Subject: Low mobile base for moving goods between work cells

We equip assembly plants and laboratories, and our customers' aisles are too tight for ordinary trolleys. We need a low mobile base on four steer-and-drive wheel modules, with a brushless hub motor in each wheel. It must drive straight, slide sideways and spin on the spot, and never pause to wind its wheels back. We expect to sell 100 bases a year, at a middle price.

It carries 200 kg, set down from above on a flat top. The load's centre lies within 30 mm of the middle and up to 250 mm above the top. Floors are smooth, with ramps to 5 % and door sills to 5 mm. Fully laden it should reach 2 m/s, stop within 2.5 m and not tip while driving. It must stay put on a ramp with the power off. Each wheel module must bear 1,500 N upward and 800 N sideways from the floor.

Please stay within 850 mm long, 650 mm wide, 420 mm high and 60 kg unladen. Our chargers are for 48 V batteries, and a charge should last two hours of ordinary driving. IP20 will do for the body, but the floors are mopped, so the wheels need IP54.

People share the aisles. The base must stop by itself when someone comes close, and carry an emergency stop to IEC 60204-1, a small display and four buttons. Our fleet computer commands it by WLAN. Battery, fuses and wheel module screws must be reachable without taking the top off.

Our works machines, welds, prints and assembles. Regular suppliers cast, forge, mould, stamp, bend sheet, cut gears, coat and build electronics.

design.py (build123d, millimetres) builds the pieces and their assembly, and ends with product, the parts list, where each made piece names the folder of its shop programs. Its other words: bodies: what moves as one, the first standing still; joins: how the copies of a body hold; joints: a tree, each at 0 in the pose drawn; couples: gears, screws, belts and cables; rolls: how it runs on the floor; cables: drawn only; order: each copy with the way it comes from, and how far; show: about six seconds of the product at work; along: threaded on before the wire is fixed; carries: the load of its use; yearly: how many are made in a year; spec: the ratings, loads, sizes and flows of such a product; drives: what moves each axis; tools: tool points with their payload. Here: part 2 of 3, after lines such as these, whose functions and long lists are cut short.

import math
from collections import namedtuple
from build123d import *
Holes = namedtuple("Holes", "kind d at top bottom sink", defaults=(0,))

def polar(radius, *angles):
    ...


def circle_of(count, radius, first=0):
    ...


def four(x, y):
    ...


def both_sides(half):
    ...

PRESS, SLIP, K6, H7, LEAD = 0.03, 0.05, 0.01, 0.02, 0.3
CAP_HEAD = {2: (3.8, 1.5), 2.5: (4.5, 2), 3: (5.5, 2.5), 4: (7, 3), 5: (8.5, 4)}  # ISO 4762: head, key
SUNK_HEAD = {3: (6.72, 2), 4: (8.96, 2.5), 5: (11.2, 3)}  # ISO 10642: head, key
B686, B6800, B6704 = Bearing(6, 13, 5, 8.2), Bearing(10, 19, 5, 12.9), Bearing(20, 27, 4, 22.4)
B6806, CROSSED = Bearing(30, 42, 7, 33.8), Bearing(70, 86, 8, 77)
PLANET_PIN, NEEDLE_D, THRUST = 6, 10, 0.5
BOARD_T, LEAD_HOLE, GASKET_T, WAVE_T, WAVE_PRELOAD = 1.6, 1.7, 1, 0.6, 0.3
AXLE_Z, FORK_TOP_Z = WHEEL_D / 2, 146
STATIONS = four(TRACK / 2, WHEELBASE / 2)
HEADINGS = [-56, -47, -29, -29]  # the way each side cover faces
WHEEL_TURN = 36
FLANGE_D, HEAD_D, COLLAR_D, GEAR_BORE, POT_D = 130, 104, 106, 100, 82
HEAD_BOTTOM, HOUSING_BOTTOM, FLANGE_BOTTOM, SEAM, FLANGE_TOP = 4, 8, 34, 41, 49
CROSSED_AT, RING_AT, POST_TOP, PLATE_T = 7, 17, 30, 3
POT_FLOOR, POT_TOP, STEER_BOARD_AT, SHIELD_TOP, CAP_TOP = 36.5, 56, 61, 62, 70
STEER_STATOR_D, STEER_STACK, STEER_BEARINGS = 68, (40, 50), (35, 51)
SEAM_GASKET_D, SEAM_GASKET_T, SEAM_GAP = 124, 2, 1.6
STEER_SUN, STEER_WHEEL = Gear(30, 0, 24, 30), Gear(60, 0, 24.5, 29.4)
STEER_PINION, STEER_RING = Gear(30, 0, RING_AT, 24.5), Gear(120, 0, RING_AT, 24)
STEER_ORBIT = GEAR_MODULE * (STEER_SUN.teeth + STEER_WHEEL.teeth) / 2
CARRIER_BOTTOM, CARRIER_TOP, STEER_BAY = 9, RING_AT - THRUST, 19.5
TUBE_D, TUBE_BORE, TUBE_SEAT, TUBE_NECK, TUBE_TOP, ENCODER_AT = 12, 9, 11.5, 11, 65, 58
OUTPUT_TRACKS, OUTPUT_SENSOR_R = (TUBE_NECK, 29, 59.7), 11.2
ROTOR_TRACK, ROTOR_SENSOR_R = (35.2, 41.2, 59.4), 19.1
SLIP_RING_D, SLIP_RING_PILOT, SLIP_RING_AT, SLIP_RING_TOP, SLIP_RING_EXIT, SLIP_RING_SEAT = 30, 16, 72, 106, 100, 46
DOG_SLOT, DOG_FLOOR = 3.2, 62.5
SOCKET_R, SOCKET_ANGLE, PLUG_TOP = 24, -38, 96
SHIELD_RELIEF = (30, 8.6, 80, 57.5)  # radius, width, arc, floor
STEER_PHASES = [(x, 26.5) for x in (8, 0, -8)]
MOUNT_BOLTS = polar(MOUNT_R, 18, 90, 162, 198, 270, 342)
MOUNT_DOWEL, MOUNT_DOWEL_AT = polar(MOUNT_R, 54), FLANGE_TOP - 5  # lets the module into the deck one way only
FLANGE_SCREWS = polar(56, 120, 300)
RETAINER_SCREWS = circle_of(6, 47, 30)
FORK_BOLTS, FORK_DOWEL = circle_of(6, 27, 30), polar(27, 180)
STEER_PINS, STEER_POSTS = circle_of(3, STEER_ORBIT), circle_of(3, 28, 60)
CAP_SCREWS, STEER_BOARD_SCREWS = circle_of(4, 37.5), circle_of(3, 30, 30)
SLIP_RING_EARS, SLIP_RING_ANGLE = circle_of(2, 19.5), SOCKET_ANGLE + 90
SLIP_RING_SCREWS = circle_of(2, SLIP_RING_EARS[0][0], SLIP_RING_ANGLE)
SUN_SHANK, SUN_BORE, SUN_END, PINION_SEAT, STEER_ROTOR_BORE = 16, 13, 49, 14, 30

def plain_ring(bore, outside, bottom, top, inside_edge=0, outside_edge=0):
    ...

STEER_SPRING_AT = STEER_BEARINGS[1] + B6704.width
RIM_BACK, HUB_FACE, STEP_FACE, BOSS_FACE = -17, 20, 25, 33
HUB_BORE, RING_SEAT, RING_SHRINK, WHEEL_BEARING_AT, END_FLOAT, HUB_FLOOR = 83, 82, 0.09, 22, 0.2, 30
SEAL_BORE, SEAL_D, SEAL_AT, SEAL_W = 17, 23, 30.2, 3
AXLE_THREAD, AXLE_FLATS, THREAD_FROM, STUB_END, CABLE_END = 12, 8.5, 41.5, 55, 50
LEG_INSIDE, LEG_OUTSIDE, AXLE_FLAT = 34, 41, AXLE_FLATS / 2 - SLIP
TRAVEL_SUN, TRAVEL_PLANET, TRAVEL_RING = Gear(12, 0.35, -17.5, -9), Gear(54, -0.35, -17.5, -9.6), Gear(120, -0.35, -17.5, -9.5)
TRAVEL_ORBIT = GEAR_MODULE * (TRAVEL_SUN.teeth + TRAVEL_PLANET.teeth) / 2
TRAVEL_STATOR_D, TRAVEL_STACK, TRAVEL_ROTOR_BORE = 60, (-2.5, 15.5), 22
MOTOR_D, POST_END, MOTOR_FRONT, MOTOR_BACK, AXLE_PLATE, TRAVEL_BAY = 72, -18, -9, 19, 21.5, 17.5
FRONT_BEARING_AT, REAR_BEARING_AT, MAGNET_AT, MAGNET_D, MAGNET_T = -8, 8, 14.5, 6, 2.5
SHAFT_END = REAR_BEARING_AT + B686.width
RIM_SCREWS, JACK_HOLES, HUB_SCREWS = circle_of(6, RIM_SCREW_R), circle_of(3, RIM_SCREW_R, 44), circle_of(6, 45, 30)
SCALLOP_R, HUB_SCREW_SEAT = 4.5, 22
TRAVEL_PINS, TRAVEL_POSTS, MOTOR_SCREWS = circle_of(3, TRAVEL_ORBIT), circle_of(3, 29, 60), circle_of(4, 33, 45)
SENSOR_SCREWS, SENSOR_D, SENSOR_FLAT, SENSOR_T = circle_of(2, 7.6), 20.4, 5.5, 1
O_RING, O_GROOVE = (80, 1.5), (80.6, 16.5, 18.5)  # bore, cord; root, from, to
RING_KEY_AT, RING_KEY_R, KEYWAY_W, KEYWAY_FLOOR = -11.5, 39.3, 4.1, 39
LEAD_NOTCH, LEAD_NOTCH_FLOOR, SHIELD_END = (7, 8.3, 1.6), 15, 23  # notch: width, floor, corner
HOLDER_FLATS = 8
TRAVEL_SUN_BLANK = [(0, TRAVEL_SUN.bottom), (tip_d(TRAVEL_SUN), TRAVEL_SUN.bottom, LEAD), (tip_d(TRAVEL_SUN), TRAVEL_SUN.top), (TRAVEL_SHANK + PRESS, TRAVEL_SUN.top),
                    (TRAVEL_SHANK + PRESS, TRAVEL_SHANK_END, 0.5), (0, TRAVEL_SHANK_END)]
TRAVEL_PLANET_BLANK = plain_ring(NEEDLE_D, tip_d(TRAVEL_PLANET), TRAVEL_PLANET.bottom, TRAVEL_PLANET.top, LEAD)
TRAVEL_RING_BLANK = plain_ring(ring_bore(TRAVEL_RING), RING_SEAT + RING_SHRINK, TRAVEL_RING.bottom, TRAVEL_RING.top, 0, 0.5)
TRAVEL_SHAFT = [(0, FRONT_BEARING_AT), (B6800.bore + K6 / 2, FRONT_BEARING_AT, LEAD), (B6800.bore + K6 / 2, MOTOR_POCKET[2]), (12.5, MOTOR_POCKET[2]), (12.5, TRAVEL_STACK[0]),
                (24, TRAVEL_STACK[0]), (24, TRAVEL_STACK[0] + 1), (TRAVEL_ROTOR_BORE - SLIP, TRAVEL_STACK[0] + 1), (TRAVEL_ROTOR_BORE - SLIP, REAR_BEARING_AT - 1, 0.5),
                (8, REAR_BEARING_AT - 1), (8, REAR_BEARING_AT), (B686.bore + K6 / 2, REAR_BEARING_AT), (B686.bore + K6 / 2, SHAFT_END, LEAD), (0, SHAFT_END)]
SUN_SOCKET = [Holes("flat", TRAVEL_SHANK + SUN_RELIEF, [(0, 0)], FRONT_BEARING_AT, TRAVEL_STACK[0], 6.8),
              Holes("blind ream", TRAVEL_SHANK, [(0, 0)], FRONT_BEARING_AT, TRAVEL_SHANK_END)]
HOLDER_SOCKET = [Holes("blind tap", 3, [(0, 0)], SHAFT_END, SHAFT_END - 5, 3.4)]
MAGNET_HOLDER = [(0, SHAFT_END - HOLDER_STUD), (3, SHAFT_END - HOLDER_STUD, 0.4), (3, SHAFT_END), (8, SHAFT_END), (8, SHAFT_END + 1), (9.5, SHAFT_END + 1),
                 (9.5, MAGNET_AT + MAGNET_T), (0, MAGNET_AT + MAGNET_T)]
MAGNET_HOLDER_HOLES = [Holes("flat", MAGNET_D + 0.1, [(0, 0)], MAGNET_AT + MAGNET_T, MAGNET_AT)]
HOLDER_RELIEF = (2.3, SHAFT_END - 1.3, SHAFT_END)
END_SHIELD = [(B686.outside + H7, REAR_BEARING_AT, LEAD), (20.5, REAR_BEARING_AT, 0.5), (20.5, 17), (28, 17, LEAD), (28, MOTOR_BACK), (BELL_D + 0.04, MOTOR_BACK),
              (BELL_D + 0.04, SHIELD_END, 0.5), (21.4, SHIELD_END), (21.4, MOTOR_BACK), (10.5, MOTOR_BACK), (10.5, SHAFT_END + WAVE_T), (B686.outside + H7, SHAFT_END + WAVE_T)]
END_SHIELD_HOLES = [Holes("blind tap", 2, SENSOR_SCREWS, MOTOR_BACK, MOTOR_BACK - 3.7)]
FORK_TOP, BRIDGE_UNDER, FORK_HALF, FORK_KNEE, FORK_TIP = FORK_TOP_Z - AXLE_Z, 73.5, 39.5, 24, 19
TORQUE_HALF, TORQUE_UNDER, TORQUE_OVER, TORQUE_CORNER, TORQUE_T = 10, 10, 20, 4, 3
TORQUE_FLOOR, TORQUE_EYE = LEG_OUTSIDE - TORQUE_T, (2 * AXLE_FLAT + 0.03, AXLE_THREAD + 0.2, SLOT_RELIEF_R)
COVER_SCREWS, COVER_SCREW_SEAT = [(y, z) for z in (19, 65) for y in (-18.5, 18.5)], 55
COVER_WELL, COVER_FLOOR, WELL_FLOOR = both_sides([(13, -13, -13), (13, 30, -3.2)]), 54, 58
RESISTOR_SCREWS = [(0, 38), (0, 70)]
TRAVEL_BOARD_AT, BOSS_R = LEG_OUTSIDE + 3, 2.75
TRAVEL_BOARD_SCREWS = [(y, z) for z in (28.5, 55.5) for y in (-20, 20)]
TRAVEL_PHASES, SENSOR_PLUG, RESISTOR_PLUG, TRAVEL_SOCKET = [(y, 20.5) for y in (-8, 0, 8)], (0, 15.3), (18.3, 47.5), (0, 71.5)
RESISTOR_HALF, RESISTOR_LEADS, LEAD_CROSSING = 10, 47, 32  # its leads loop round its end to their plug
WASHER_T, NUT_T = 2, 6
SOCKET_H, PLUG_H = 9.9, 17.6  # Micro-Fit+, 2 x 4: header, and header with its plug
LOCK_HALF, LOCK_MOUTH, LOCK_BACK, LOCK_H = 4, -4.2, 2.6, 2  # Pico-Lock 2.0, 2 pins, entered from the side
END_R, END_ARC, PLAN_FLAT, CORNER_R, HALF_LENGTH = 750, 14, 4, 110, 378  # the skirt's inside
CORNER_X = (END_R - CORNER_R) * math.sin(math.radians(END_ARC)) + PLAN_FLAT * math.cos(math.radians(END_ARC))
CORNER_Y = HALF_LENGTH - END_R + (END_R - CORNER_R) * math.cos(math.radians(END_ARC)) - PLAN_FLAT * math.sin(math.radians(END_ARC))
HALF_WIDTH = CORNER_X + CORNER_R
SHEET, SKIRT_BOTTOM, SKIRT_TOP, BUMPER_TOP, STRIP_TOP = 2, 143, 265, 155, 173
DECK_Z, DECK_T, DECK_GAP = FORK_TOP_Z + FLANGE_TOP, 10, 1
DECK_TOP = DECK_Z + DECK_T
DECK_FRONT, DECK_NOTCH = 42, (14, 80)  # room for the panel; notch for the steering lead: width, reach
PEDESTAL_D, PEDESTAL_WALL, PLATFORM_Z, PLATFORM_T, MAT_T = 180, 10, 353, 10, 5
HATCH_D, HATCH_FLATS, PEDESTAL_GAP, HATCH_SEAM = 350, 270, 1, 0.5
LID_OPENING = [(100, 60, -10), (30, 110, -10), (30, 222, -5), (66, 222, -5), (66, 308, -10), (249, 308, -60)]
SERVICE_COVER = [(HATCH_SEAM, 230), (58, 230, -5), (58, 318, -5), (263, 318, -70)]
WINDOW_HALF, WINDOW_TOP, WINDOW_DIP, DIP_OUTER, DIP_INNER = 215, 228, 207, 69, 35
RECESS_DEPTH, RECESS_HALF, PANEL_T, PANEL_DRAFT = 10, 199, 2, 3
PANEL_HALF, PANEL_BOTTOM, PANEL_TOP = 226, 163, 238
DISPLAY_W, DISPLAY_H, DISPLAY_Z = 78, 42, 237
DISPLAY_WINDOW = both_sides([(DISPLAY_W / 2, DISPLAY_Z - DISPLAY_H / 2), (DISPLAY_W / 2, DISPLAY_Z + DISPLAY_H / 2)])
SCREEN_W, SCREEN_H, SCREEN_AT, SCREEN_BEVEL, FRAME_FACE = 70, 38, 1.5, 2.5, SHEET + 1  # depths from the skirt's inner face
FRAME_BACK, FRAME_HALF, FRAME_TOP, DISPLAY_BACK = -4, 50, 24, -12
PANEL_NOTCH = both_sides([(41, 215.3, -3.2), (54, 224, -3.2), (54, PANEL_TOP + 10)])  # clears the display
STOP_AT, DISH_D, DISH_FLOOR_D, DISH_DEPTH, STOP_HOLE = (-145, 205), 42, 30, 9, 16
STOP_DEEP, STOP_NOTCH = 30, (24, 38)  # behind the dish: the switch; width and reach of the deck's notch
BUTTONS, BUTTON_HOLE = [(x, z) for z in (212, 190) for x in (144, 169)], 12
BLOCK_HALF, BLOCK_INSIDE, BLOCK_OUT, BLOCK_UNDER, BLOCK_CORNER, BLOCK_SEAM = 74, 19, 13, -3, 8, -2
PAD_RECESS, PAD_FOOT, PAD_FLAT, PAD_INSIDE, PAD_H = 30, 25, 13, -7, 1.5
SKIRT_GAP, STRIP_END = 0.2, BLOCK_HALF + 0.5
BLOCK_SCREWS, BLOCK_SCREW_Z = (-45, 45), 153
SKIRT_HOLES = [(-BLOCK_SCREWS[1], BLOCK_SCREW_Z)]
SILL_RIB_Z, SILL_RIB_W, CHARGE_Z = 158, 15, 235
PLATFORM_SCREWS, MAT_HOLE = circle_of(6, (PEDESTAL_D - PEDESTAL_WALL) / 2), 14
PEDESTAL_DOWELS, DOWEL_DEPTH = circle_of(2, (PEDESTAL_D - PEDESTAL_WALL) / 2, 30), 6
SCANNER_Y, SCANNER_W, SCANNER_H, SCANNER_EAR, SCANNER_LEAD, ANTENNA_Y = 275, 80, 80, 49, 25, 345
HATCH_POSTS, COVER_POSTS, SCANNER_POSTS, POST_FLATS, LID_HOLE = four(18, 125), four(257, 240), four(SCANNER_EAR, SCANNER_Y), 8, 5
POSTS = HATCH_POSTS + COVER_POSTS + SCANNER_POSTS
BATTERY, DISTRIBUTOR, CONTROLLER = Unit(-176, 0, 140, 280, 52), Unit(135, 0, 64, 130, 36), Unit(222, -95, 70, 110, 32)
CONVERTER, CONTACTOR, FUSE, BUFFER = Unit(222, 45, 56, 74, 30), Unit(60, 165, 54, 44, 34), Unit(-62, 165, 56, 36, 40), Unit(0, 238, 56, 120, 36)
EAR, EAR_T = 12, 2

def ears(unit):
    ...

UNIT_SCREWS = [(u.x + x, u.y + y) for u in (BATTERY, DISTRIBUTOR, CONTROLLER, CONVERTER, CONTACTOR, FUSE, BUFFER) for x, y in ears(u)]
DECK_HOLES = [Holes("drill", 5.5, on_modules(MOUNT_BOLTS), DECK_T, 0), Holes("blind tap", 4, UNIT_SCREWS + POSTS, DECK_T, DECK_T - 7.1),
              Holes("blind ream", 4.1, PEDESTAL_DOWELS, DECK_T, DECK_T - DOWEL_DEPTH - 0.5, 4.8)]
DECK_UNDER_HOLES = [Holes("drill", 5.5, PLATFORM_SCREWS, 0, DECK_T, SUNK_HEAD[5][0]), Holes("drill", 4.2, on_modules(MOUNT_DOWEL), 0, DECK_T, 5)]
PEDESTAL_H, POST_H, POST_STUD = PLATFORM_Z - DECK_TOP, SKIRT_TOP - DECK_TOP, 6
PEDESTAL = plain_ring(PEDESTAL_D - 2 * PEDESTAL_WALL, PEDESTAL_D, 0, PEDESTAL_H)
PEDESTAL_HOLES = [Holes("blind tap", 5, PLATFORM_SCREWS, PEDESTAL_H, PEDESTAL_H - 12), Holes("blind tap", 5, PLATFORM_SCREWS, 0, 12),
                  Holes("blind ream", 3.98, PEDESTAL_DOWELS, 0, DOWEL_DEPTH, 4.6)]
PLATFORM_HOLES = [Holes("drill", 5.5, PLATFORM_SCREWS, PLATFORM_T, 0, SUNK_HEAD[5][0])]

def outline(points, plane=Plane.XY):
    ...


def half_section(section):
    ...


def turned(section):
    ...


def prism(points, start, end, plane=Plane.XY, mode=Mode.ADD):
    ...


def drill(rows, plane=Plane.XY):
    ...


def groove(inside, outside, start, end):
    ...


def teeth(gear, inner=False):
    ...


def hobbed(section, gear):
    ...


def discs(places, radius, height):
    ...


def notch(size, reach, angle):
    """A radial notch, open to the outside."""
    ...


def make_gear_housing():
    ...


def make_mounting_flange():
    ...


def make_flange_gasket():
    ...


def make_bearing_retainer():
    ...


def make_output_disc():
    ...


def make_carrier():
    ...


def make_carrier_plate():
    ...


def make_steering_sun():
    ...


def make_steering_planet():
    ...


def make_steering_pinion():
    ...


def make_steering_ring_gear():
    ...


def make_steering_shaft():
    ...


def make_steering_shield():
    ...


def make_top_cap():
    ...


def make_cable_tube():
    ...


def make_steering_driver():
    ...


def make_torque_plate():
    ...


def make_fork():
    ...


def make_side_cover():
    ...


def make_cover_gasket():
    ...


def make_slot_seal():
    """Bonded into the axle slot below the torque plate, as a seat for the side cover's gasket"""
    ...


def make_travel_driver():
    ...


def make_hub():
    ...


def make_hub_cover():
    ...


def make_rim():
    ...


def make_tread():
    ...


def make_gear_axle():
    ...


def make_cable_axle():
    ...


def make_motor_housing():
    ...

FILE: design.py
def make_end_shield():
    with BuildPart() as part:
        revolve(half_section(END_SHIELD), Axis.Z)
        prism(notch(LEAD_NOTCH, 18, 90), LEAD_NOTCH_FLOOR, SHIELD_END, mode=Mode.SUBTRACT)
        drill(END_SHIELD_HOLES)
    return part.part


def make_travel_shaft():
    with BuildPart() as part:
        revolve(half_section(TRAVEL_SHAFT), Axis.Z)
        drill(SUN_SOCKET + HOLDER_SOCKET)
    return part.part


def make_magnet_holder():
    with BuildPart() as part:
        revolve(half_section(MAGNET_HOLDER), Axis.Z)
        groove(HOLDER_RELIEF[0], 4, *HOLDER_RELIEF[1:])
        drill(MAGNET_HOLDER_HOLES)
        Box(HOLDER_FLATS, 20, 50, mode=Mode.INTERSECT)
    return part.part


def make_travel_sun():
    return hobbed(TRAVEL_SUN_BLANK, TRAVEL_SUN)


def make_travel_planet():
    return hobbed(TRAVEL_PLANET_BLANK, TRAVEL_PLANET)


def make_travel_ring_gear():
    with BuildPart() as part:
        revolve(half_section(TRAVEL_RING_BLANK), Axis.Z)
        with Locations(*circle_of(2, KEYWAY_FLOOR + 2)):
            Box(4, KEYWAY_W, HUB_BORE, mode=Mode.SUBTRACT)
        extrude(teeth(TRAVEL_RING, inner=True), 10, dir=(0, 0, 1), clean=False, mode=Mode.SUBTRACT)
    return part.part


def make_sensor_board():
    with BuildPart() as part:
        with BuildSketch():
            Circle(SENSOR_D / 2)
            with Locations((0, SENSOR_FLAT)):
                Rectangle(SENSOR_D, SENSOR_D, align=(Align.CENTER, Align.MIN), mode=Mode.SUBTRACT)
            with Locations(*SENSOR_SCREWS):
                Circle(1.1, mode=Mode.SUBTRACT)
        extrude(amount=SENSOR_T)
    return part.part


# ================================================================ base
def plan(out, height=0):
    """The base seen from above, so far outside the skirt's inner face."""
    end = [(x, y + HALF_LENGTH - END_R) for x, y in polar(END_R + out, 90 - END_ARC, 90, 90 + END_ARC)]
    corner = [(CORNER_X + x, CORNER_Y + y) for x, y in polar(CORNER_R + out, 0, 40, 90 - END_ARC)]
    with BuildSketch(Plane.XY.offset(height)) as sketch:
        with BuildLine():
            for way in (-1, 1):
                ThreePointArc(*((x, way * y) for x, y in end))
                Line((way * corner[0][0], -CORNER_Y), (way * corner[0][0], CORNER_Y))
            for sx, sy in four(1, 1):
                ThreePointArc(*((sx * x, sy * y) for x, y in corner))
                Line(*((sx * x, sy * y) for x, y in (corner[-1], end[0])))
        make_face()
    return sketch.sketch


def on_front(x, z, out):
    """The place on the front at x, so far outside the skirt's inner face, with its Z pointing outward."""
    if abs(x) <= (END_R + out) * math.sin(math.radians(END_ARC)):
        cx, cy, radius = 0, END_R - HALF_LENGTH, END_R + out
    else:
        cx, cy, radius = math.copysign(CORNER_X, x), -CORNER_Y, CORNER_R + out
    normal = Vector(x - cx, -math.sqrt(radius ** 2 - (x - cx) ** 2)) / radius
    return Plane(Vector(cx, cy, z) + normal * radius, x_dir=(-normal.Y, normal.X, 0), z_dir=normal)


def band(inside, outside, bottom, top):
    extrude(plan(outside, bottom), top - bottom, dir=(0, 0, 1))
    extrude(plan(inside, bottom), top - bottom, dir=(0, 0, 1), mode=Mode.SUBTRACT)


def front_part(behind):
    prism(both_sides([(300, -400), (300, -behind)]), 0, PLATFORM_Z, mode=Mode.INTERSECT)


def panel_window(half, grow=0):
    slide = grow * math.tan(math.atan2(WINDOW_TOP - WINDOW_DIP, DIP_OUTER - DIP_INNER) / 2)
    return both_sides([(half, STRIP_TOP - grow), (half, WINDOW_TOP + grow), (DIP_OUTER - slide, WINDOW_TOP + grow), (DIP_INNER - slide, WINDOW_DIP + grow)])


def plan_point(plane, along, out):
    return tuple(plane.from_local_coords((along, 0, out)))[:2]


def window_width():
    edge = on_front(WINDOW_HALF, 0, SHEET / 2)
    prism(both_sides([plan_point(edge, 0, 70), plan_point(edge, 0, -20)]), 0, PLATFORM_Z, mode=Mode.INTERSECT)


def skirt_notch(half):
    return [(x, SKIRT_BOTTOM if z == STRIP_TOP else z) for x, z in panel_window(half)]


def skirt_window():
    with BuildPart() as part:
        prism(skirt_notch(PANEL_HALF), 300, 400, Plane.XZ)
        window_width()
    return part.part


def make_sill():
    """Welded in under the panel's window; the strips and the bumper cover its seams"""
    with BuildPart() as part:
        band(0, SHEET, SKIRT_BOTTOM, STRIP_TOP)
        window_width()
    return part.part


def make_sill_rib():
    """Backs the front bumper"""
    with BuildPart() as part:
        band(-SILL_RIB_W, 0, 0, SHEET)
        prism(both_sides([(PANEL_HALF, -400), (PANEL_HALF, -300)]), 0, SHEET, mode=Mode.INTERSECT)
    return part.part


def skirt():
    with BuildPart() as part:
        band(0, SHEET, SKIRT_BOTTOM, SKIRT_TOP)
        front_part(SKIRT_GAP)
        drill([Holes("drill", 4.5, SKIRT_HOLES, 300, -300)], Plane.YZ)
    return part.part


def make_rear_skirt():
    with BuildPart() as part:
        add(skirt())
        drill([Holes("drill", STOP_HOLE + 0.5, [(0, CHARGE_Z)], 400, 300)], Plane.XZ)
    return part.part


def make_front_skirt():
    with BuildPart() as part:
        add(skirt())
        add(skirt_window(), mode=Mode.SUBTRACT)
        prism(DISPLAY_WINDOW, 300, 400, Plane.XZ, Mode.SUBTRACT)
    return part.part


def strip_joint(along):
    """A line across the skirt, so far along the flat between the end's arc and the corner's."""
    edge = on_front(END_R * math.sin(math.radians(END_ARC)), 0, 0)
    return [plan_point(edge, along, 60), plan_point(edge, along, -20)]


def make_end_strip():
    with BuildPart() as part:
        band(SHEET, 2 * SHEET, BUMPER_TOP, STRIP_TOP)
        prism(both_sides(strip_joint(PLAN_FLAT - 1)), 0, PLATFORM_Z, mode=Mode.INTERSECT)
    return part.part


def make_corner_strip():
    with BuildPart() as part:
        band(SHEET, 2 * SHEET, BUMPER_TOP, STRIP_TOP)
        prism([*strip_joint(PLAN_FLAT), (CORNER_X, -STRIP_END), (300, -STRIP_END), (300, -400)], 0, PLATFORM_Z, mode=Mode.INTERSECT)
    return part.part


def recess(grow):
    """The hollow of the control panel with the stop button's dish, grown by a wall."""
    mouth, floor = (Vector(*plan_point(on_front(x, 0, out), 0, 0)) for x, out in ((WINDOW_HALF, 0), (RECESS_HALF, -RECESS_DEPTH)))
    along = (mouth - floor).normalized()
    ends = [tuple(p + Vector(-along.Y, along.X) * grow)[:2] for p in (mouth + along * 20, floor - along * 20)]
    slope, flare = math.tan(math.radians(PANEL_DRAFT)), (DISH_D - DISH_FLOOR_D) / DISH_DEPTH
    dish = turned([(0, -DISH_DEPTH - grow), (DISH_FLOOR_D + 1.1 * grow, -DISH_DEPTH - grow, -grow), (DISH_D + 2.4 * grow + flare / 2, 0.5), (0, 0.5)])
    with BuildPart() as part:
        loft([outline(panel_window(250, grow + slope * (y - 360)), Plane.XZ.offset(y)) for y in (320, 400)])
        prism(both_sides([(ends[0][0], -400), *ends]), 0, PLATFORM_Z, mode=Mode.INTERSECT)
        extrude(plan(-RECESS_DEPTH - grow), PLATFORM_Z, dir=(0, 0, 1), mode=Mode.SUBTRACT)
        if grow:
            fillet([edge for edge in part.edges() if edge.bounding_box().min.Y > -399], 1.3 * grow)
        with Locations(on_front(*STOP_AT, -RECESS_DEPTH)):
            add(dish)
    return part.part


def panel_holes():
    """(place on the panel's face, diameter) for the stop button and the four push buttons."""
    return [(on_front(*STOP_AT, -RECESS_DEPTH).offset(-DISH_DEPTH), STOP_HOLE + 0.5), *((on_front(x, z, -RECESS_DEPTH), BUTTON_HOLE + 0.3) for x, z in BUTTONS)]


def behind_panel(wall):
    with BuildPart() as part:
        extrude(plan(-wall, SKIRT_BOTTOM), SKIRT_TOP - SKIRT_BOTTOM, dir=(0, 0, 1))
        add(recess(wall), mode=Mode.SUBTRACT)
    return part.part


def make_control_panel():
    with BuildPart() as part:
        add(behind_panel(0))
        add(behind_panel(PANEL_T), mode=Mode.SUBTRACT)
        prism(both_sides([(PANEL_HALF, PANEL_BOTTOM), (PANEL_HALF, PANEL_TOP)]), 300, 400, Plane.XZ, Mode.INTERSECT)
        prism(PANEL_NOTCH, 300, 400, Plane.XZ, Mode.SUBTRACT)
        for place, d in panel_holes():
            drill([Holes("drill", d, [(0, 0)], 1, -PANEL_T - 1)], place)
    return part.part


def make_display_frame():
    """Holds the flat display in the curved skirt. Its origin is on the skirt's inner face, to which its two ears are bonded."""
    wide, high = DISPLAY_W / 2 - 0.3, DISPLAY_H / 2 - 0.3
    with BuildPart() as part:
        prism(both_sides([(FRAME_HALF, -high / 2, -2), (FRAME_HALF, FRAME_TOP, -2)]), FRAME_BACK, 0)
        with Locations((0, 0, -END_R)):
            Cylinder(END_R, 2 * DISPLAY_H, rotation=(90, 0, 0), mode=Mode.INTERSECT)
        prism(both_sides([(wide, -high), (wide, high)]), FRAME_BACK, FRAME_FACE)
        prism(both_sides([(SCREEN_W / 2, FRAME_BACK), (SCREEN_W / 2, SCREEN_AT), (SCREEN_W / 2 + SCREEN_BEVEL, FRAME_FACE)]), -SCREEN_H / 2, SCREEN_H / 2, Plane.XZ, Mode.SUBTRACT)
    return part.part


def deck_outline():
    (width, reach), (stop_width, stop_reach), stop = DECK_NOTCH, STOP_NOTCH, panel_holes()[0][0]
    with BuildSketch() as sketch:
        add(plan(-DECK_GAP))
        add(Pos(0, DECK_FRONT) * plan(0), mode=Mode.INTERSECT)
        with Locations(*STATIONS):
            Circle(POT_D / 2 + 0.3, mode=Mode.SUBTRACT)
        for (x, y), facing in zip(STATIONS, HEADINGS):
            with Locations((x + polar(SOCKET_R, facing + SOCKET_ANGLE)[0][0], y - math.copysign(reach / 2, y))):
                SlotOverall(reach, width, rotation=90, mode=Mode.SUBTRACT)
        add(outline([(*plan_point(stop, along, out), -4) for along, out in both_sides([(stop_width / 2, -stop_reach), (stop_width / 2, 0)])]), mode=Mode.SUBTRACT)
    return sketch.sketch


def make_deck():
    with BuildPart() as part:
        extrude(deck_outline(), DECK_T, dir=(0, 0, 1))
        drill(DECK_HOLES + DECK_UNDER_HOLES)
    return part.part


def lengthwise(half, way=1):
    """An outline on one side of the base, from its rear half."""
    return [(way * x, end * y, *edge) for end in (1, -1) for x, y, *edge in half[::end]]


def round_pedestal(posts):
    """Cuts the pedestal's room and the holes over the posts out of a sheet."""
    drill([Holes("drill", PEDESTAL_D + 2 * PEDESTAL_GAP, [(0, 0)], SHEET, 0), Holes("drill", LID_HOLE, posts, SHEET, 0)])


def make_lid():
    with BuildPart() as part:
        extrude(plan(SHEET), SHEET, dir=(0, 0, 1))
        for way in (-1, 1):
            prism(lengthwise(LID_OPENING, way), 0, SHEET, mode=Mode.SUBTRACT)
        round_pedestal(POSTS)
        drill([Holes("drill", STOP_HOLE + 0.5, [(0, ANTENNA_Y), *polar(SCANNER_Y + SCANNER_LEAD, 90, 270)], SHEET, 0)])
    return part.part


def make_service_cover():
    with BuildPart() as part:
        prism(lengthwise(SERVICE_COVER), 0, SHEET)
        round_pedestal(HATCH_POSTS + COVER_POSTS)
    return part.part


def make_hatch():
    """One half."""
    with BuildPart() as part:
        with BuildSketch():
            Circle(HATCH_D / 2)
            with Locations((HATCH_SEAM, 0)):
                Rectangle(HATCH_D, HATCH_FLATS, align=(Align.MIN, Align.CENTER), mode=Mode.INTERSECT)
        extrude(amount=SHEET)
        round_pedestal(HATCH_POSTS)
    return part.part


def make_pedestal():
    with BuildPart() as part:
        revolve(half_section(PEDESTAL), Axis.Z)
        drill(PEDESTAL_HOLES)
    return part.part


def make_platform():
    with BuildPart() as part:
        extrude(plan(2 * SHEET), PLATFORM_T, dir=(0, 0, 1))
        drill(PLATFORM_HOLES)
    return part.part


def make_platform_mat():
    with BuildPart() as part:
        extrude(plan(2 * SHEET), MAT_T, dir=(0, 0, 1))
        drill([Holes("drill", MAT_HOLE, PLATFORM_SCREWS, MAT_T, 0)])
    return part.part


def make_side_block():
    """Straddles the seam of the two skirts and ends the bumpers. Its origin is on the skirt's inner lower edge."""
    slot, high, floor = SHEET + 0.3, BLOCK_SCREW_Z - SKIRT_BOTTOM, BLOCK_UNDER + PAD_H
    lip = slot + 1.5
    seam = [(BLOCK_SEAM - 0.6, BLOCK_UNDER), (BLOCK_SEAM, BLOCK_UNDER + 0.6), (BLOCK_SEAM + 0.6, BLOCK_UNDER)]
    with BuildPart() as part:
        prism([(-BLOCK_INSIDE, BLOCK_UNDER), *seam, (BLOCK_OUT, BLOCK_UNDER), (BLOCK_OUT, 45), (lip, 70), (slot, 70), (slot, -0.3), (0, -0.3), (0, 18), (-6, 18), (-6, 2),
               (-BLOCK_INSIDE, 2)], -BLOCK_HALF, BLOCK_HALF, Plane.XZ)
        prism(lengthwise([(-BLOCK_INSIDE, BLOCK_HALF), (lip, BLOCK_HALF), (BLOCK_OUT, BLOCK_HALF - BLOCK_CORNER)]), BLOCK_UNDER, 70, mode=Mode.INTERSECT)
        prism(both_sides([(PAD_RECESS + PAD_H, BLOCK_UNDER), (PAD_RECESS, floor)]), PAD_INSIDE - 1, BLOCK_OUT, Plane.YZ, Mode.SUBTRACT)
        prism(both_sides([(PAD_FLAT, BLOCK_UNDER), (PAD_FOOT, floor)]), PAD_INSIDE, BLOCK_OUT - 1, Plane.YZ)
        at = [(y, high) for y in BLOCK_SCREWS]
        drill([Holes("drill", 4, at, -6, 0), Holes("flat", 2.8, at, slot, BLOCK_OUT - 2)], Plane.YZ)
    return part.part


# ================================================================ bought parts
def hex_socket(key, top, depth):
    extrude(outline(circle_of(6, key / math.sqrt(3)), Plane.XY.offset(top)), depth, dir=(0, 0, -1), mode=Mode.SUBTRACT)


def make_cap_screw(d, length):
    head, key = CAP_HEAD[d]
    with BuildPart() as part:
        revolve(half_section([(0, -length), (d, -length, 0.12 * d), (d, 0), (head, 0), (head, d, 0.09 * d), (0, d)]), Axis.Z)
        hex_socket(key, d, 0.55 * d)
    return part.part


def make_sunk_screw(d, length):
    head, key = SUNK_HEAD[d]
    with BuildPart() as part:
        revolve(half_section([(0, -length), (d, -length, 0.1 * d), (d, (d - head) / 2), (head, 0), (0, 0)]), Axis.Z)
        hex_socket(key, 0, 0.44 * d)
    return part.part


def make_button_screw(length):
    """ISO 7380, M4."""
    with BuildPart() as part:
        with BuildSketch(Plane.XZ):
            with BuildLine():
                Polyline((1.55, 2.2), (0, 2.2), (0, -length), (1.5, -length), (2, 0.5 - length), (2, 0), (3.8, 0), (3.8, 0.33))
                RadiusArc((3.8, 0.33), (1.55, 2.2), -4.2)
            make_face()
        revolve(axis=Axis.Z)
        hex_socket(2.5, 2.2, 1.3)
    return part.part


def make_tapping_screw():
    with BuildPart() as part:
        revolve(half_section([(0, -16), (0.7, -16), (3.5, -13.2), (3.5, 0), (6.6, 0), (6.6, 1.7), (4.5, 2.9), (0, 2.9)]), Axis.Z)
        with Locations((0, 0, 2.9)):
            for angle in (0, 90):
                Box(3.6, 0.8, 3.1, rotation=(0, 0, angle), mode=Mode.SUBTRACT)
    return part.part


def make_nut(d, flats, thick):
    with BuildPart() as part:
        revolve(half_section([(d, 0), (flats - 0.2, 0), (1.2 * flats, thick / 4), (1.2 * flats, 0.75 * thick), (flats - 0.2, thick), (d, thick)]), Axis.Z)
        prism(circle_of(6, flats / math.sqrt(3)), 0, thick, mode=Mode.INTERSECT)
    return part.part


def make_pin(d, length):
    return turned([(0, 0), (d, 0, d / 10), (d, length, d / 10), (0, length)])


def make_ring(bore, outside, width):
    return turned(plain_ring(bore, outside, 0, width))


def make_wave_washer(bore, outside, strip):
    """At its free height, which is more than the room that it sits in."""
    half, rise = outside / 2 + 0.1, WAVE_T + WAVE_PRELOAD - strip
    with BuildPart() as part:
        with BuildSketch(Plane.XZ):
            with BuildLine():
                for z in (0, strip):
                    ThreePointArc((-half, z), (0, z + rise), (half, z))
                for x in (-half, half):
                    Line((x, 0), (x, strip))
            make_face()
        extrude(amount=half, both=True)
        revolve(half_section(plain_ring(bore, outside, -1, 2)), Axis.Z, mode=Mode.INTERSECT)
    return part.part


def ball_track(d, width):
    return [(d, 0.3 * width), (d + 0.2 * width, width / 2), (d, 0.7 * width)]


def make_inner_ring(bearing):
    ring = plain_ring(bearing.bore, bearing.inner_ring, 0, bearing.width, LEAD)
    return turned([*ring[:2], *ball_track(bearing.inner_ring, bearing.width), *ring[2:]])


def make_outer_ring(bearing):
    inside = bearing.inner_ring + 0.1
    return turned([*plain_ring(inside, bearing.outside, 0, bearing.width, 0, LEAD), *ball_track(inside, bearing.width)[::-1]])


def make_stator(outside, bore, stack):
    """Laminated core with twelve coils, whose ends stand 3 past it."""
    length = stack[1] - stack[0]
    with BuildPart() as part:
        revolve(half_section(plain_ring(bore, outside - SLIP, 0, length, 0, LEAD)), Axis.Z)
        with BuildSketch(Plane.XY.offset(-3)):
            with PolarLocations((outside + bore) / 4 - 0.6, 12):
                RectangleRounded((outside - bore) / 2 - 2.6, bore / 4, 2)
        extrude(amount=length + 6)
    return part.part


def make_rotor(outside, bore, stack):
    """Steel sleeve with ten magnets."""
    length = stack[1] - stack[0]
    with BuildPart() as part:
        revolve(half_section([(bore + 2.4, 0), (outside, 0), (outside, length), (bore, length), (bore, 1, LEAD), (bore + 2.4, 1)]), Axis.Z)
        with PolarLocations(outside / 2, 10):
            Box(4, 1.5, 2 * length, mode=Mode.SUBTRACT)
    return part.part


def make_rotor_encoder_ring():
    inside, outside, top = ROTOR_TRACK
    return turned([(B6704.bore + SLIP, STEER_SPRING_AT), (22.2, STEER_SPRING_AT), (22.2, 57), (outside, 57), (outside, top), (inside, top), (inside, 57.6), (B6704.bore + SLIP, 57.6)])


def make_output_encoder_ring():
    inside, outside, top = OUTPUT_TRACKS
    return turned(plain_ring(inside, outside, ENCODER_AT, top, LEAD))


def slip_ring_core(play=0):
    """The outside of the slip ring's rotor, from its top to the tips of its dogs."""
    top, neck = SLIP_RING_TOP - 2 + play, SLIP_RING_AT + 2 - play
    return [(0, top), (18 + 2 * play, top), (18 + 2 * play, neck), (TUBE_NECK + 2 * play, neck), (TUBE_NECK + 2 * play, DOG_FLOOR + 0.5)]


def make_slip_ring():
    with BuildPart() as part:
        revolve(half_section([(0, CAP_TOP), (SLIP_RING_PILOT, CAP_TOP, LEAD), (SLIP_RING_PILOT, SLIP_RING_AT), (SLIP_RING_D, SLIP_RING_AT), (SLIP_RING_D, SLIP_RING_TOP, 1),
                              (0, SLIP_RING_TOP)]), Axis.Z)
        with BuildSketch(Plane.XY.offset(SLIP_RING_AT)):
            SlotOverall(SLIP_RING_SEAT, 7)
        extrude(amount=EAR_T)
        revolve(half_section([*slip_ring_core(SLIP), (0, DOG_FLOOR)]), Axis.Z, mode=Mode.SUBTRACT)
        drill([Holes("drill", 3.4, SLIP_RING_EARS, SLIP_RING_AT + EAR_T, SLIP_RING_AT)])
    return part.part

def make_slip_ring_rotor():
    with BuildPart() as part:
        revolve(half_section([*slip_ring_core(), (7, DOG_FLOOR + 0.5), (7, CAP_TOP), (0, CAP_TOP)]), Axis.Z)
        with Locations(*polar(TUBE_D / 2 + DOG_SLOT / 2 - SLIP, 90, 270)):
            Box(TUBE_D, TUBE_D, 2 * TUBE_TOP + 1, mode=Mode.SUBTRACT)
    return part.part


def make_shaft_seal():
    return turned([(SEAL_BORE + 3, 0), (SEAL_D + 0.1, 0, LEAD), (SEAL_D + 0.1, SEAL_W), (SEAL_BORE + 1, SEAL_W), (SEAL_BORE - 0.3, 1), (SEAL_BORE + 1, 0.6), (SEAL_BORE + 3, 2)])


def make_o_ring():
    with BuildPart() as part:
        Torus(sum(O_RING) / 2, O_RING[1] / 2)
    return part.part


def make_lead_bush():
    return turned([(2, -4), (3.5, -4, LEAD), (3.5, 0), (5, 0), (5, 1), (2, 1)])


def make_thermal_pad():
    with BuildPart() as part:
        Box(26, 14, 3.5, align=(Align.CENTER, Align.CENTER, Align.MIN))
    return part.part


def make_resistor():
    (_, low), (_, high) = RESISTOR_SCREWS
    with BuildPart() as part:
        prism(both_sides([(RESISTOR_HALF, low - 3, -1), (RESISTOR_HALF, high + 3, -1)]), COVER_FLOOR - 2, COVER_FLOOR)
        prism(both_sides([(RESISTOR_HALF, low + 3), (RESISTOR_HALF, high - 3)]), COVER_FLOOR - 4, COVER_FLOOR - 2)
        drill([Holes("drill", 2.4, RESISTOR_SCREWS, COVER_FLOOR, COVER_FLOOR - 2)])
    return part.part


def lock_tongue():
    return both_sides([(LOCK_HALF - 1, LOCK_MOUTH), (LOCK_HALF - 1, LOCK_BACK - 1.5)])


def make_resistor_socket():
    with BuildPart() as part:
        prism(both_sides([(LOCK_HALF, LOCK_MOUTH), (LOCK_HALF, LOCK_BACK)]), 0, LOCK_H)
        prism(lock_tongue(), 0.2, LOCK_H - 0.2, mode=Mode.SUBTRACT)
    return part.part


def make_resistor_plug():
    with BuildPart() as part:
        prism(lock_tongue(), 0.2, LOCK_H - 0.2)
        prism(both_sides([(LOCK_HALF, LOCK_MOUTH - 1.5), (LOCK_HALF, LOCK_MOUTH)]), 0.2, LOCK_H)
    return part.part


def make_socket():
    with BuildPart() as part:
        prism(both_sides([(7.8, -3.7), (7.8, 3.7)]), 0, SOCKET_H)
        prism(both_sides([(6.1, -3), (6.1, 3, 1)]), 2.5, SOCKET_H, mode=Mode.SUBTRACT)
        prism([(-3.7, 7), (-5, 7), (-3.7, SOCKET_H)], -0.8, 0.8, Plane.YZ)
    return part.part


def make_plug(boot=0):
    with BuildPart() as part:
        prism(both_sides([(6.1, -3), (6.1, 3, 1)]), 2.5, SOCKET_H)
        prism(both_sides([(6.4, -3.5), (6.4, 3.5)]), SOCKET_H, PLUG_H)
        prism(both_sides([(1.7, -5.8), (1.7, -3.5)]), SOCKET_H, PLUG_H - 1)
        if boot:
            revolve(half_section([(0, PLUG_H), (13, PLUG_H), (12, boot - 6), (7, boot), (0, boot)]), Axis.Z)
    return part.part


def make_unit(unit):
    with BuildPart() as part:
        prism(both_sides([(unit.wide / 2, -unit.long / 2 - EAR, -3), (unit.wide / 2, unit.long / 2 + EAR, -3)]), 0, EAR_T)
        prism(both_sides([(unit.wide / 2, -unit.long / 2, -3), (unit.wide / 2, unit.long / 2, -3)]), EAR_T, unit.high)
        drill([Holes("drill", 4.5, ears(unit), EAR_T, 0)])
    return part.part


def make_scanner():
    half = SCANNER_W / 2
    with BuildPart() as part:
        prism(both_sides([(SCANNER_EAR + 6, -10, -4), (SCANNER_EAR + 6, 10, -4)]), 0, EAR_T)
        prism(both_sides([(half, -half, -12), (half, half, -12)]), 0, 45)
        revolve(half_section([(0, 45), (60, 45), (72, SCANNER_H - 8), (74, SCANNER_H - 8), (74, SCANNER_H, 2), (0, SCANNER_H)]), Axis.Z)
        extrude(discs([(0, SCANNER_LEAD)], STOP_HOLE / 2 - 1, 0), -SHEET - 1)
        drill([Holes("drill", 4.5, circle_of(2, SCANNER_EAR), EAR_T, 0)])
    return part.part


def make_antenna():
    return turned([(0, -10), (STOP_HOLE, -10), (STOP_HOLE, 0), (36, 0), (33, 18, -6), (0, 18)])


def make_post():
    with BuildPart() as part:
        prism(circle_of(6, POST_FLATS / math.sqrt(3)), 0, POST_H)
        revolve(half_section([(0, -POST_STUD), (4, -POST_STUD, 0.5), (4, 0), (0, 0)]), Axis.Z)
        drill([Holes("flat", 4, [(0, 0)], POST_H, POST_H - 12)])
    return part.part


def make_bumper():
    with BuildPart() as part:
        extrude(plan(SHEET + 3, SKIRT_BOTTOM), BUMPER_TOP - SKIRT_BOTTOM - 0.3, dir=(0, 0, 1))
        for rib in range(3):
            extrude(plan(SHEET + 4.5, SKIRT_BOTTOM + 0.6 + 4 * rib), 2.5, dir=(0, 0, 1))
        extrude(plan(SHEET, SKIRT_BOTTOM), BUMPER_TOP - SKIRT_BOTTOM, dir=(0, 0, 1), mode=Mode.SUBTRACT)
        front_part(STRIP_END)
    return part.part


def make_display():
    """A flat screen in front of its board and case."""
    with BuildPart() as part:
        prism(both_sides([(40, -20, -1), (40, FRAME_TOP, -1)]), DISPLAY_BACK, FRAME_BACK)
        prism(both_sides([(SCREEN_W / 2 - 0.2, 0.2 - SCREEN_H / 2), (SCREEN_W / 2 - 0.2, SCREEN_H / 2 - 0.2)]), FRAME_BACK, SCREEN_AT)
    return part.part


def make_stop_button():
    with BuildPart() as part:
        revolve(half_section([(0, -STOP_DEEP), (14, -STOP_DEEP), (14, -10), (STOP_HOLE, -10), (STOP_HOLE, 0), (20, 0), (20, 2), (11, 2), (11, 5), (19, 5), (18, 14, -1.5),
                              (0, 14)]), Axis.Z)
        with Locations((0, 0, 10)), PolarLocations(9.8, 12):
            Cylinder(1.2, 10, mode=Mode.SUBTRACT)
    return part.part


def make_charging_socket():
    """In the rear skirt"""
    return turned([(0, -16), (13, -16), (13, -10), (STOP_HOLE, -10), (STOP_HOLE, 0), (19, 0), (19, 1.5, 0.5), (12, 1.5), (12, -6), (0, -6)])


def make_push_button():
    return turned([(0, -18), (10, -18), (10, -10), (BUTTON_HOLE, -10), (BUTTON_HOLE, 0), (14, 0), (14, 1), (11, 3), (8.5, 3), (8.5, 2), (8, 2), (8, 4.5, -1), (0, 4.5)])


# ================================================================ places
MODULES = [Location((x, y, 0), (0, 0, heading)) for (x, y), heading in zip(STATIONS, HEADINGS)]
HEAD = Pos(0, 0, FORK_TOP_Z)
AXLE = Pos(0, 0, AXLE_Z) * Plane.YZ.location
WHEEL = AXLE * Rot(0, 0, WHEEL_TURN)
OVER, ABOUT = Rot(180, 0, 0), Rot(0, 0, 180)
STEER_SOCKET = HEAD * Rot(0, 0, SOCKET_ANGLE + 90) * Pos(0, -SOCKET_R, STEER_BOARD_AT + BOARD_T)  # its latch faces outward
SLIP_RING = HEAD * Rot(0, 0, SLIP_RING_ANGLE)
DRIVER_SOCKET = AXLE * Pos(*TRAVEL_SOCKET, TRAVEL_BOARD_AT) * Rot(0, 180, 0)
RESISTOR_SOCKET = AXLE * Pos(*RESISTOR_PLUG, TRAVEL_BOARD_AT + BOARD_T)
LID_TOP, BOTH_ENDS = SKIRT_TOP + SHEET, [Location(), ABOUT]
SCANNERS = [turn * Pos(0, SCANNER_Y, LID_TOP) for turn in BOTH_ENDS]
BLOCKS = [turn * Pos(HALF_WIDTH, 0, SKIRT_BOTTOM) for turn in BOTH_ENDS]
CHARGE_PORT = ABOUT * on_front(0, CHARGE_Z, SHEET).location
UPSIDE_DOWN = Pos(0, 0, BUMPER_TOP + STRIP_TOP) * Rot(0, 180, 0)


def placed(piece, places):
    return [place * piece for place in places]


def row(points, *heights, turn=Location()):
    return [Pos(x, y, height) * turn for height in heights for x, y in points]


def stack(*heights):
    return row([(0, 0)], *heights)


def ends(height):
    return [Pos(0, 0, height), OVER * Pos(0, 0, height)]


def planets(orbit, gear):
    return [Rot(0, 0, angle) * Pos(orbit, 0) * Rot(0, 0, 180 / gear.teeth) for angle in (0, 120, 240)]


def each(piece, frame, places=(Location(),)):
    """The copies of a piece in all the modules."""
    return placed(piece, [module * frame * place for module in MODULES for place in places])


if __name__ == "__main__":
    assembly = Compound(children=[
        Pos(0, 0, DECK_Z) * make_deck(),  # Deck-1
        Pos(0, 0, DECK_TOP) * make_pedestal(),  # Pedestal-1
        *placed(make_pin(4, 2 * DOWEL_DEPTH), row(PEDESTAL_DOWELS, DECK_TOP - DOWEL_DEPTH)),  # Pedestal dowel
        *placed(make_sunk_screw(5, 20), row(PLATFORM_SCREWS, DECK_Z, turn=OVER)),  # Pedestal screw
        Pos(0, 0, PLATFORM_Z) * make_platform(),  # Platform-1
        Pos(0, 0, PLATFORM_Z + PLATFORM_T) * make_platform_mat(),  # Platform mat-1
        *placed(make_sunk_screw(5, 20), row(PLATFORM_SCREWS, PLATFORM_Z + PLATFORM_T)),  # Platform screw
        Location() * make_front_skirt(),  # Front skirt-1
        Location() * make_sill(),  # Sill-1
        Pos(0, 0, SILL_RIB_Z) * make_sill_rib(),  # Sill rib-1
        ABOUT * make_rear_skirt(),  # Rear skirt-1
        CHARGE_PORT * make_charging_socket(),  # Charging socket-1
        CHARGE_PORT * Pos(0, 0, -SHEET - 3.06) * make_nut(STOP_HOLE, 19, 3),  # Charging socket nut-1
        Pos(0, 0, SKIRT_TOP) * make_lid(),  # Lid-1
        *placed(make_service_cover(), [Pos(0, 0, LID_TOP) * turn for turn in BOTH_ENDS]),  # Service cover
        *placed(make_hatch(), [Pos(0, 0, LID_TOP + SHEET) * turn for turn in BOTH_ENDS]),  # Hatch
        *placed(make_scanner(), SCANNERS),  # Scanner
        Pos(0, ANTENNA_Y, LID_TOP) * make_antenna(),  # Antenna-1
        Pos(0, ANTENNA_Y, SKIRT_TOP - 3) * make_nut(STOP_HOLE, 19, 3),  # Antenna nut-1
        *placed(make_post(), row(POSTS, DECK_TOP)),  # Post
        *placed(make_button_screw(12), row(HATCH_POSTS, LID_TOP + 2 * SHEET) + row(COVER_POSTS, LID_TOP + SHEET) + row(SCANNER_POSTS, LID_TOP + EAR_T)),  # Lid screw
        *placed(make_end_strip(), BOTH_ENDS),  # End strip
        *placed(make_corner_strip(), [Location(), UPSIDE_DOWN, ABOUT, ABOUT * UPSIDE_DOWN]),  # Corner strip
        *placed(make_bumper(), BOTH_ENDS),  # Bumper
        *placed(make_side_block(), BLOCKS),  # Side block
        *placed(make_tapping_screw(), [b * Pos(-6, y, BLOCK_SCREW_Z - SKIRT_BOTTOM) * Rot(0, -90, 0) for b in BLOCKS for y in BLOCK_SCREWS]),  # Block screw
        Location() * make_control_panel(),  # Control panel-1
        on_front(0, DISPLAY_Z, 0).location * make_display_frame(),  # Display frame-1
        on_front(0, DISPLAY_Z, 0).location * make_display(),  # Display-1
        panel_holes()[0][0].location * make_stop_button(),  # Stop button-1
        panel_holes()[0][0].offset(-PANEL_T - 3).location * make_nut(STOP_HOLE, 19, 3),  # Stop button nut-1
        *placed(make_push_button(), [place.location for place, _ in panel_holes()[1:]]),  # Push button
        *placed(make_nut(BUTTON_HOLE, 15, 2), [place.offset(-PANEL_T - 2.05).location for place, _ in panel_holes()[1:]]),  # Push button nut
        Pos(BATTERY.x, BATTERY.y, DECK_TOP) * make_unit(BATTERY),  # Battery-1
        Pos(FUSE.x, FUSE.y, DECK_TOP) * make_unit(FUSE),  # Main fuse-1
        Pos(BUFFER.x, BUFFER.y, DECK_TOP) * make_unit(BUFFER),  # Buffer-1
        Pos(CONTACTOR.x, CONTACTOR.y, DECK_TOP) * make_unit(CONTACTOR),  # Contactor-1
        Pos(CONVERTER.x, CONVERTER.y, DECK_TOP) * make_unit(CONVERTER),  # Converter-1
        Pos(DISTRIBUTOR.x, DISTRIBUTOR.y, DECK_TOP) * make_unit(DISTRIBUTOR),  # Distributor-1
        Pos(CONTROLLER.x, CONTROLLER.y, DECK_TOP) * make_unit(CONTROLLER),  # Controller-1
        *placed(make_cap_screw(4, 8), row(UNIT_SCREWS, DECK_TOP + EAR_T)),  # Unit screw
        *each(make_cap_screw(5, 25), HEAD, row(MOUNT_BOLTS, FLANGE_TOP + DECK_T)),  # Mounting screw

        *each(make_gear_housing(), HEAD),  # Gear housing
        *each(make_mounting_flange(), HEAD),  # Mounting flange
        *each(make_pin(4, 10), HEAD, row(MOUNT_DOWEL, MOUNT_DOWEL_AT)),  # Mounting dowel
        *each(make_flange_gasket(), HEAD, stack(SEAM + (SEAM_GAP - SEAM_GASKET_T) / 2)),  # Flange gasket
        *each(make_sunk_screw(3, 14), HEAD, row(FLANGE_SCREWS, FLANGE_TOP)),  # Flange screw
        *each(make_bearing_retainer(), HEAD),  # Bearing retainer
        *each(make_sunk_screw(3, 20), HEAD, row(RETAINER_SCREWS, HEAD_BOTTOM, turn=OVER)),  # Retainer screw
        *each(make_outer_ring(CROSSED), HEAD, stack(CROSSED_AT)),  # Output bearing outer
        *each(make_inner_ring(CROSSED), HEAD, stack(CROSSED_AT)),  # Output bearing inner
        *each(make_steering_ring_gear(), HEAD),  # Steering ring gear
        *each(make_carrier(), HEAD),  # Carrier
        *each(make_carrier_plate(), HEAD),  # Carrier plate
        *each(make_sunk_screw(3, 8), HEAD, row(STEER_POSTS, POST_TOP + PLATE_T)),  # Carrier screw
        *each(make_pin(PLANET_PIN, 24), HEAD, row(STEER_PINS, CARRIER_BOTTOM)),  # Steering planet pin
        *each(make_ring(6.2, 14, THRUST), HEAD, row(STEER_PINS, CARRIER_TOP, POST_TOP - THRUST)),  # Steering thrust washer
        *each(make_steering_pinion(), HEAD, planets(STEER_ORBIT, STEER_PINION)),  # Steering pinion
        *each(make_steering_planet(), HEAD, planets(STEER_ORBIT, STEER_WHEEL)),  # Steering planet
        *each(make_ring(PLANET_PIN + 0.04, NEEDLE_D + 0.02, 12), HEAD, row(STEER_PINS, RING_AT + 0.2)),  # Steering needle bearing
        *each(make_steering_sun(), HEAD),  # Steering sun
        *each(make_steering_shaft(), HEAD),  # Steering shaft
        *each(make_rotor(41, STEER_ROTOR_BORE, STEER_STACK), HEAD, stack(STEER_STACK[0])),  # Steering rotor
        *each(make_stator(STEER_STATOR_D, 42, STEER_STACK), HEAD, stack(STEER_STACK[0])),  # Steering stator
        *each(make_outer_ring(B6704), HEAD, stack(*STEER_BEARINGS)),  # Steering bearing outer
        *each(make_inner_ring(B6704), HEAD, stack(*STEER_BEARINGS)),  # Steering bearing inner
        *each(make_wave_washer(23.4, 26.6, 0.3), HEAD, stack(STEER_SPRING_AT)),  # Steering wave washer
        *each(make_steering_shield(), HEAD),  # Steering shield
        *each(make_lead_bush(), HEAD, row(STEER_PHASES, SHIELD_RELIEF[3])),  # Lead grommet
        *each(make_cable_tube(), HEAD),  # Cable tube
        *each(make_rotor_encoder_ring(), HEAD),  # Rotor encoder ring
        *each(make_output_encoder_ring(), HEAD),  # Output encoder ring
        *each(make_steering_driver(), HEAD, stack(STEER_BOARD_AT)),  # Steering driver
        *each(make_cap_screw(2, 5), HEAD, row(STEER_BOARD_SCREWS, STEER_BOARD_AT + BOARD_T)),  # Steering driver screw
        *each(make_socket(), STEER_SOCKET),  # Steering socket
        *each(make_plug(PLUG_TOP - STEER_BOARD_AT - BOARD_T), STEER_SOCKET),  # Steering plug
        *each(make_top_cap(), HEAD),  # Top cap
        *each(make_slip_ring(), SLIP_RING),  # Slip ring
        *each(make_slip_ring_rotor(), HEAD),  # Slip ring rotor
        *each(make_cap_screw(3, 6), HEAD, row(SLIP_RING_SCREWS, SLIP_RING_AT + EAR_T)),  # Slip ring screw
        *each(make_cap_screw(3, 20), HEAD, row(CAP_SCREWS, CAP_TOP)),  # Cap screw
        *each(make_output_disc(), HEAD),  # Output disc

        *each(make_fork(), Pos(0, 0, AXLE_Z)),  # Fork
        *each(make_pin(4, 24), HEAD, row(FORK_DOWEL, CARRIER_BOTTOM + 7 - 24)),  # Fork dowel
        *each(make_cap_screw(5, 22), HEAD, row(FORK_BOLTS, BRIDGE_UNDER - FORK_TOP, turn=OVER)),  # Fork screw
        *each(make_torque_plate(), AXLE, [Pos(0, 0, TORQUE_FLOOR), Pos(0, 0, -LEG_OUTSIDE)]),  # Torque plate
        *each(make_ring(13, 19.5, WASHER_T), AXLE, ends(LEG_OUTSIDE)),  # Axle washer
        *each(make_nut(AXLE_THREAD, 18, NUT_T), AXLE, ends(LEG_OUTSIDE + WASHER_T)),  # Axle nut
        *each(make_slot_seal(), AXLE * Pos(0, -TORQUE_UNDER) * Rot(90, 0, 0)),  # Slot seal
        *each(make_thermal_pad(), AXLE, row([(0, 30)], LEG_OUTSIDE)),  # Thermal pad
        *each(make_travel_driver(), AXLE, stack(TRAVEL_BOARD_AT)),  # Travel driver
        *each(make_cap_screw(2, 5), AXLE, row(TRAVEL_BOARD_SCREWS, TRAVEL_BOARD_AT + BOARD_T)),  # Travel driver screw
        *each(make_socket(), DRIVER_SOCKET),  # Travel socket
        *each(make_plug(), DRIVER_SOCKET),  # Travel plug
        *each(make_resistor_socket(), RESISTOR_SOCKET),  # Resistor socket
        *each(make_resistor_plug(), RESISTOR_SOCKET),  # Resistor plug
        *each(make_cover_gasket(), AXLE, stack(LEG_OUTSIDE)),  # Cover gasket
        *each(make_side_cover(), AXLE),  # Side cover
        *each(make_cap_screw(3, 20), AXLE, row(COVER_SCREWS, COVER_SCREW_SEAT)),  # Cover screw
        *each(make_resistor(), AXLE),  # Braking resistor
        *each(make_cap_screw(2, 5), AXLE, row(RESISTOR_SCREWS, COVER_FLOOR - 2, turn=OVER)),  # Resistor screw

        *each(make_motor_housing(), AXLE),  # Motor housing
        *each(make_stator(TRAVEL_STATOR_D, 36, TRAVEL_STACK), AXLE, stack(TRAVEL_STACK[0])),  # Travel stator
        *each(make_rotor(35, TRAVEL_ROTOR_BORE, TRAVEL_STACK), AXLE, stack(TRAVEL_STACK[0])),  # Travel rotor
        *each(make_travel_shaft(), AXLE),  # Travel shaft
        *each(make_travel_sun(), AXLE),  # Travel sun
        *each(make_outer_ring(B6800), AXLE, stack(FRONT_BEARING_AT)),  # Front bearing outer
        *each(make_inner_ring(B6800), AXLE, stack(FRONT_BEARING_AT)),  # Front bearing inner
        *each(make_outer_ring(B686), AXLE, stack(REAR_BEARING_AT)),  # Rear bearing outer
        *each(make_inner_ring(B686), AXLE, stack(REAR_BEARING_AT)),  # Rear bearing inner
        *each(make_wave_washer(10, 12.7, 0.2), AXLE, stack(SHAFT_END)),  # Travel wave washer
        *each(make_magnet_holder(), AXLE),  # Magnet holder
        *each(turned([(0, 0), (MAGNET_D, 0, 0.2), (MAGNET_D, MAGNET_T, 0.2), (0, MAGNET_T)]), AXLE, stack(MAGNET_AT)),  # Encoder magnet
        *each(make_end_shield(), AXLE),  # End shield
        *each(make_sensor_board(), AXLE, stack(MOTOR_BACK)),  # Sensor board
        *each(make_cap_screw(2, 4), AXLE, row(SENSOR_SCREWS, MOTOR_BACK + SENSOR_T)),  # Sensor screw
        *each(make_cable_axle(), AXLE),  # Cable axle
        *each(make_cap_screw(3, 8), AXLE, row(MOTOR_SCREWS, AXLE_PLATE)),  # Motor screw
        *each(make_gear_axle(), AXLE),  # Gear axle
        *each(make_cap_screw(4, 10), AXLE, row(TRAVEL_POSTS, -AXLE_PLATE, turn=OVER)),  # Gear axle screw
        *each(make_pin(PLANET_PIN, 14), AXLE, row(TRAVEL_PINS, 0.5 - AXLE_PLATE)),  # Travel planet pin
        *each(make_ring(6.2, 14, THRUST), AXLE, row(TRAVEL_PINS, POST_END, MOTOR_FRONT - THRUST)),  # Travel thrust washer
        *each(make_travel_planet(), AXLE, planets(TRAVEL_ORBIT, TRAVEL_PLANET)),  # Travel planet
        *each(make_ring(PLANET_PIN + 0.04, NEEDLE_D + 0.02, 7), AXLE, row(TRAVEL_PINS, TRAVEL_PLANET.bottom + 0.4)),  # Travel needle bearing
        *each(make_travel_ring_gear(), WHEEL),  # Travel ring gear
        *each(make_pin(4, 8), WHEEL, [turn * Pos(RING_KEY_R, 0, RING_KEY_AT) * Rot(0, 90, 0) for turn in BOTH_ENDS]),  # Ring gear pin
        *each(make_hub(), WHEEL),  # Hub
        *each(make_hub_cover(), WHEEL),  # Hub cover
        *each(make_o_ring(), WHEEL, stack(sum(O_GROOVE[1:]) / 2)),  # Hub O-ring
        *each(make_cap_screw(3, 8), WHEEL, row(HUB_SCREWS, HUB_SCREW_SEAT)),  # Hub screw
        *each(make_outer_ring(B6806), WHEEL, ends(WHEEL_BEARING_AT)),  # Wheel bearing outer
        *each(make_inner_ring(B6806), AXLE, ends(WHEEL_BEARING_AT)),  # Wheel bearing inner
        *each(make_shaft_seal(), WHEEL, ends(SEAL_AT)),  # Shaft seal
        *each(make_rim(), WHEEL),  # Rim
        *each(make_tread(), WHEEL),  # Tread
        *each(make_button_screw(12), WHEEL, row(RIM_SCREWS, HUB_FACE)),  # Rim screw
    ])


# ================================================================ product
AL, SHEET_AL, GEAR_STEEL, ALLOY, NBR = "aluminium 6061-T6", "aluminium 5052-H32", "case-hardening steel 16MnCr5", "alloy steel 42CrMo4", "rubber NBR"
SILVER, BLACK, WHITE = "aluminium", "#3a3b3e anodised aluminium", "#f4f4f4 paint"
UP, DOWN, FRONT, BACK, LEFT, RIGHT = [0, 0, 1], [0, 0, -1], [0, -1, 0], [0, 1, 0], [-1, 0, 0], [1, 0, 0]
# Rated with the load set down from above, its centre within 30 of the pedestal's axis and 250 of the mat, on slopes to 5 %. So laden, the base would tip sideways
# at 2.5 m/s2 on the level and at 2 m/s2 on that slope; the drivers start, turn and stop it at 1.5 m/s2 at most (6.2 N m a wheel), and keep their peak for sills.
PAYLOAD_KG = 200
MADE = [(AL, SILVER, ["Gear housing", "Mounting flange", "Bearing retainer", "Output disc", "Steering shield", "Top cap", "Fork", "Motor housing", "End shield"]),
        (AL, BLACK, ["Side cover", "Hub", "Hub cover", "Rim"]),
        (AL, WHITE, ["Deck", "Pedestal", "Platform"]),
        (SHEET_AL, WHITE, ["Front skirt", "Rear skirt", "Sill", "Sill rib", "Lid", "Service cover", "Hatch", "End strip", "Corner strip"]),
        (GEAR_STEEL, "steel", ["Steering sun", "Steering planet", "Steering pinion", "Travel sun", "Travel planet"]),
        (ALLOY, "steel", ["Steering ring gear", "Travel ring gear", "Carrier", "Carrier plate", "Steering shaft", "Travel shaft"]),
        (ALLOY, "nickel", ["Gear axle", "Cable axle", "Torque plate"]),
        ("stainless steel 304", "stainless steel", ["Cable tube"]),
        ("brass C360", "brass", ["Magnet holder"]),
        ("TPU", "#d9780a plastic", ["Tread"]),
        (NBR, "black rubber", ["Flange gasket", "Cover gasket", "Slot seal"]),
        ("rubber EPDM", "#e8e8e8 rubber", ["Platform mat"]),
        ("ABS", "#f4f4f4 plastic", ["Control panel"]),
        ("PETG", "#f4f4f4 plastic", ["Side block", "Display frame"]),
        ("FR4", "green plastic", ["Steering driver", "Travel driver", "Sensor board"])]
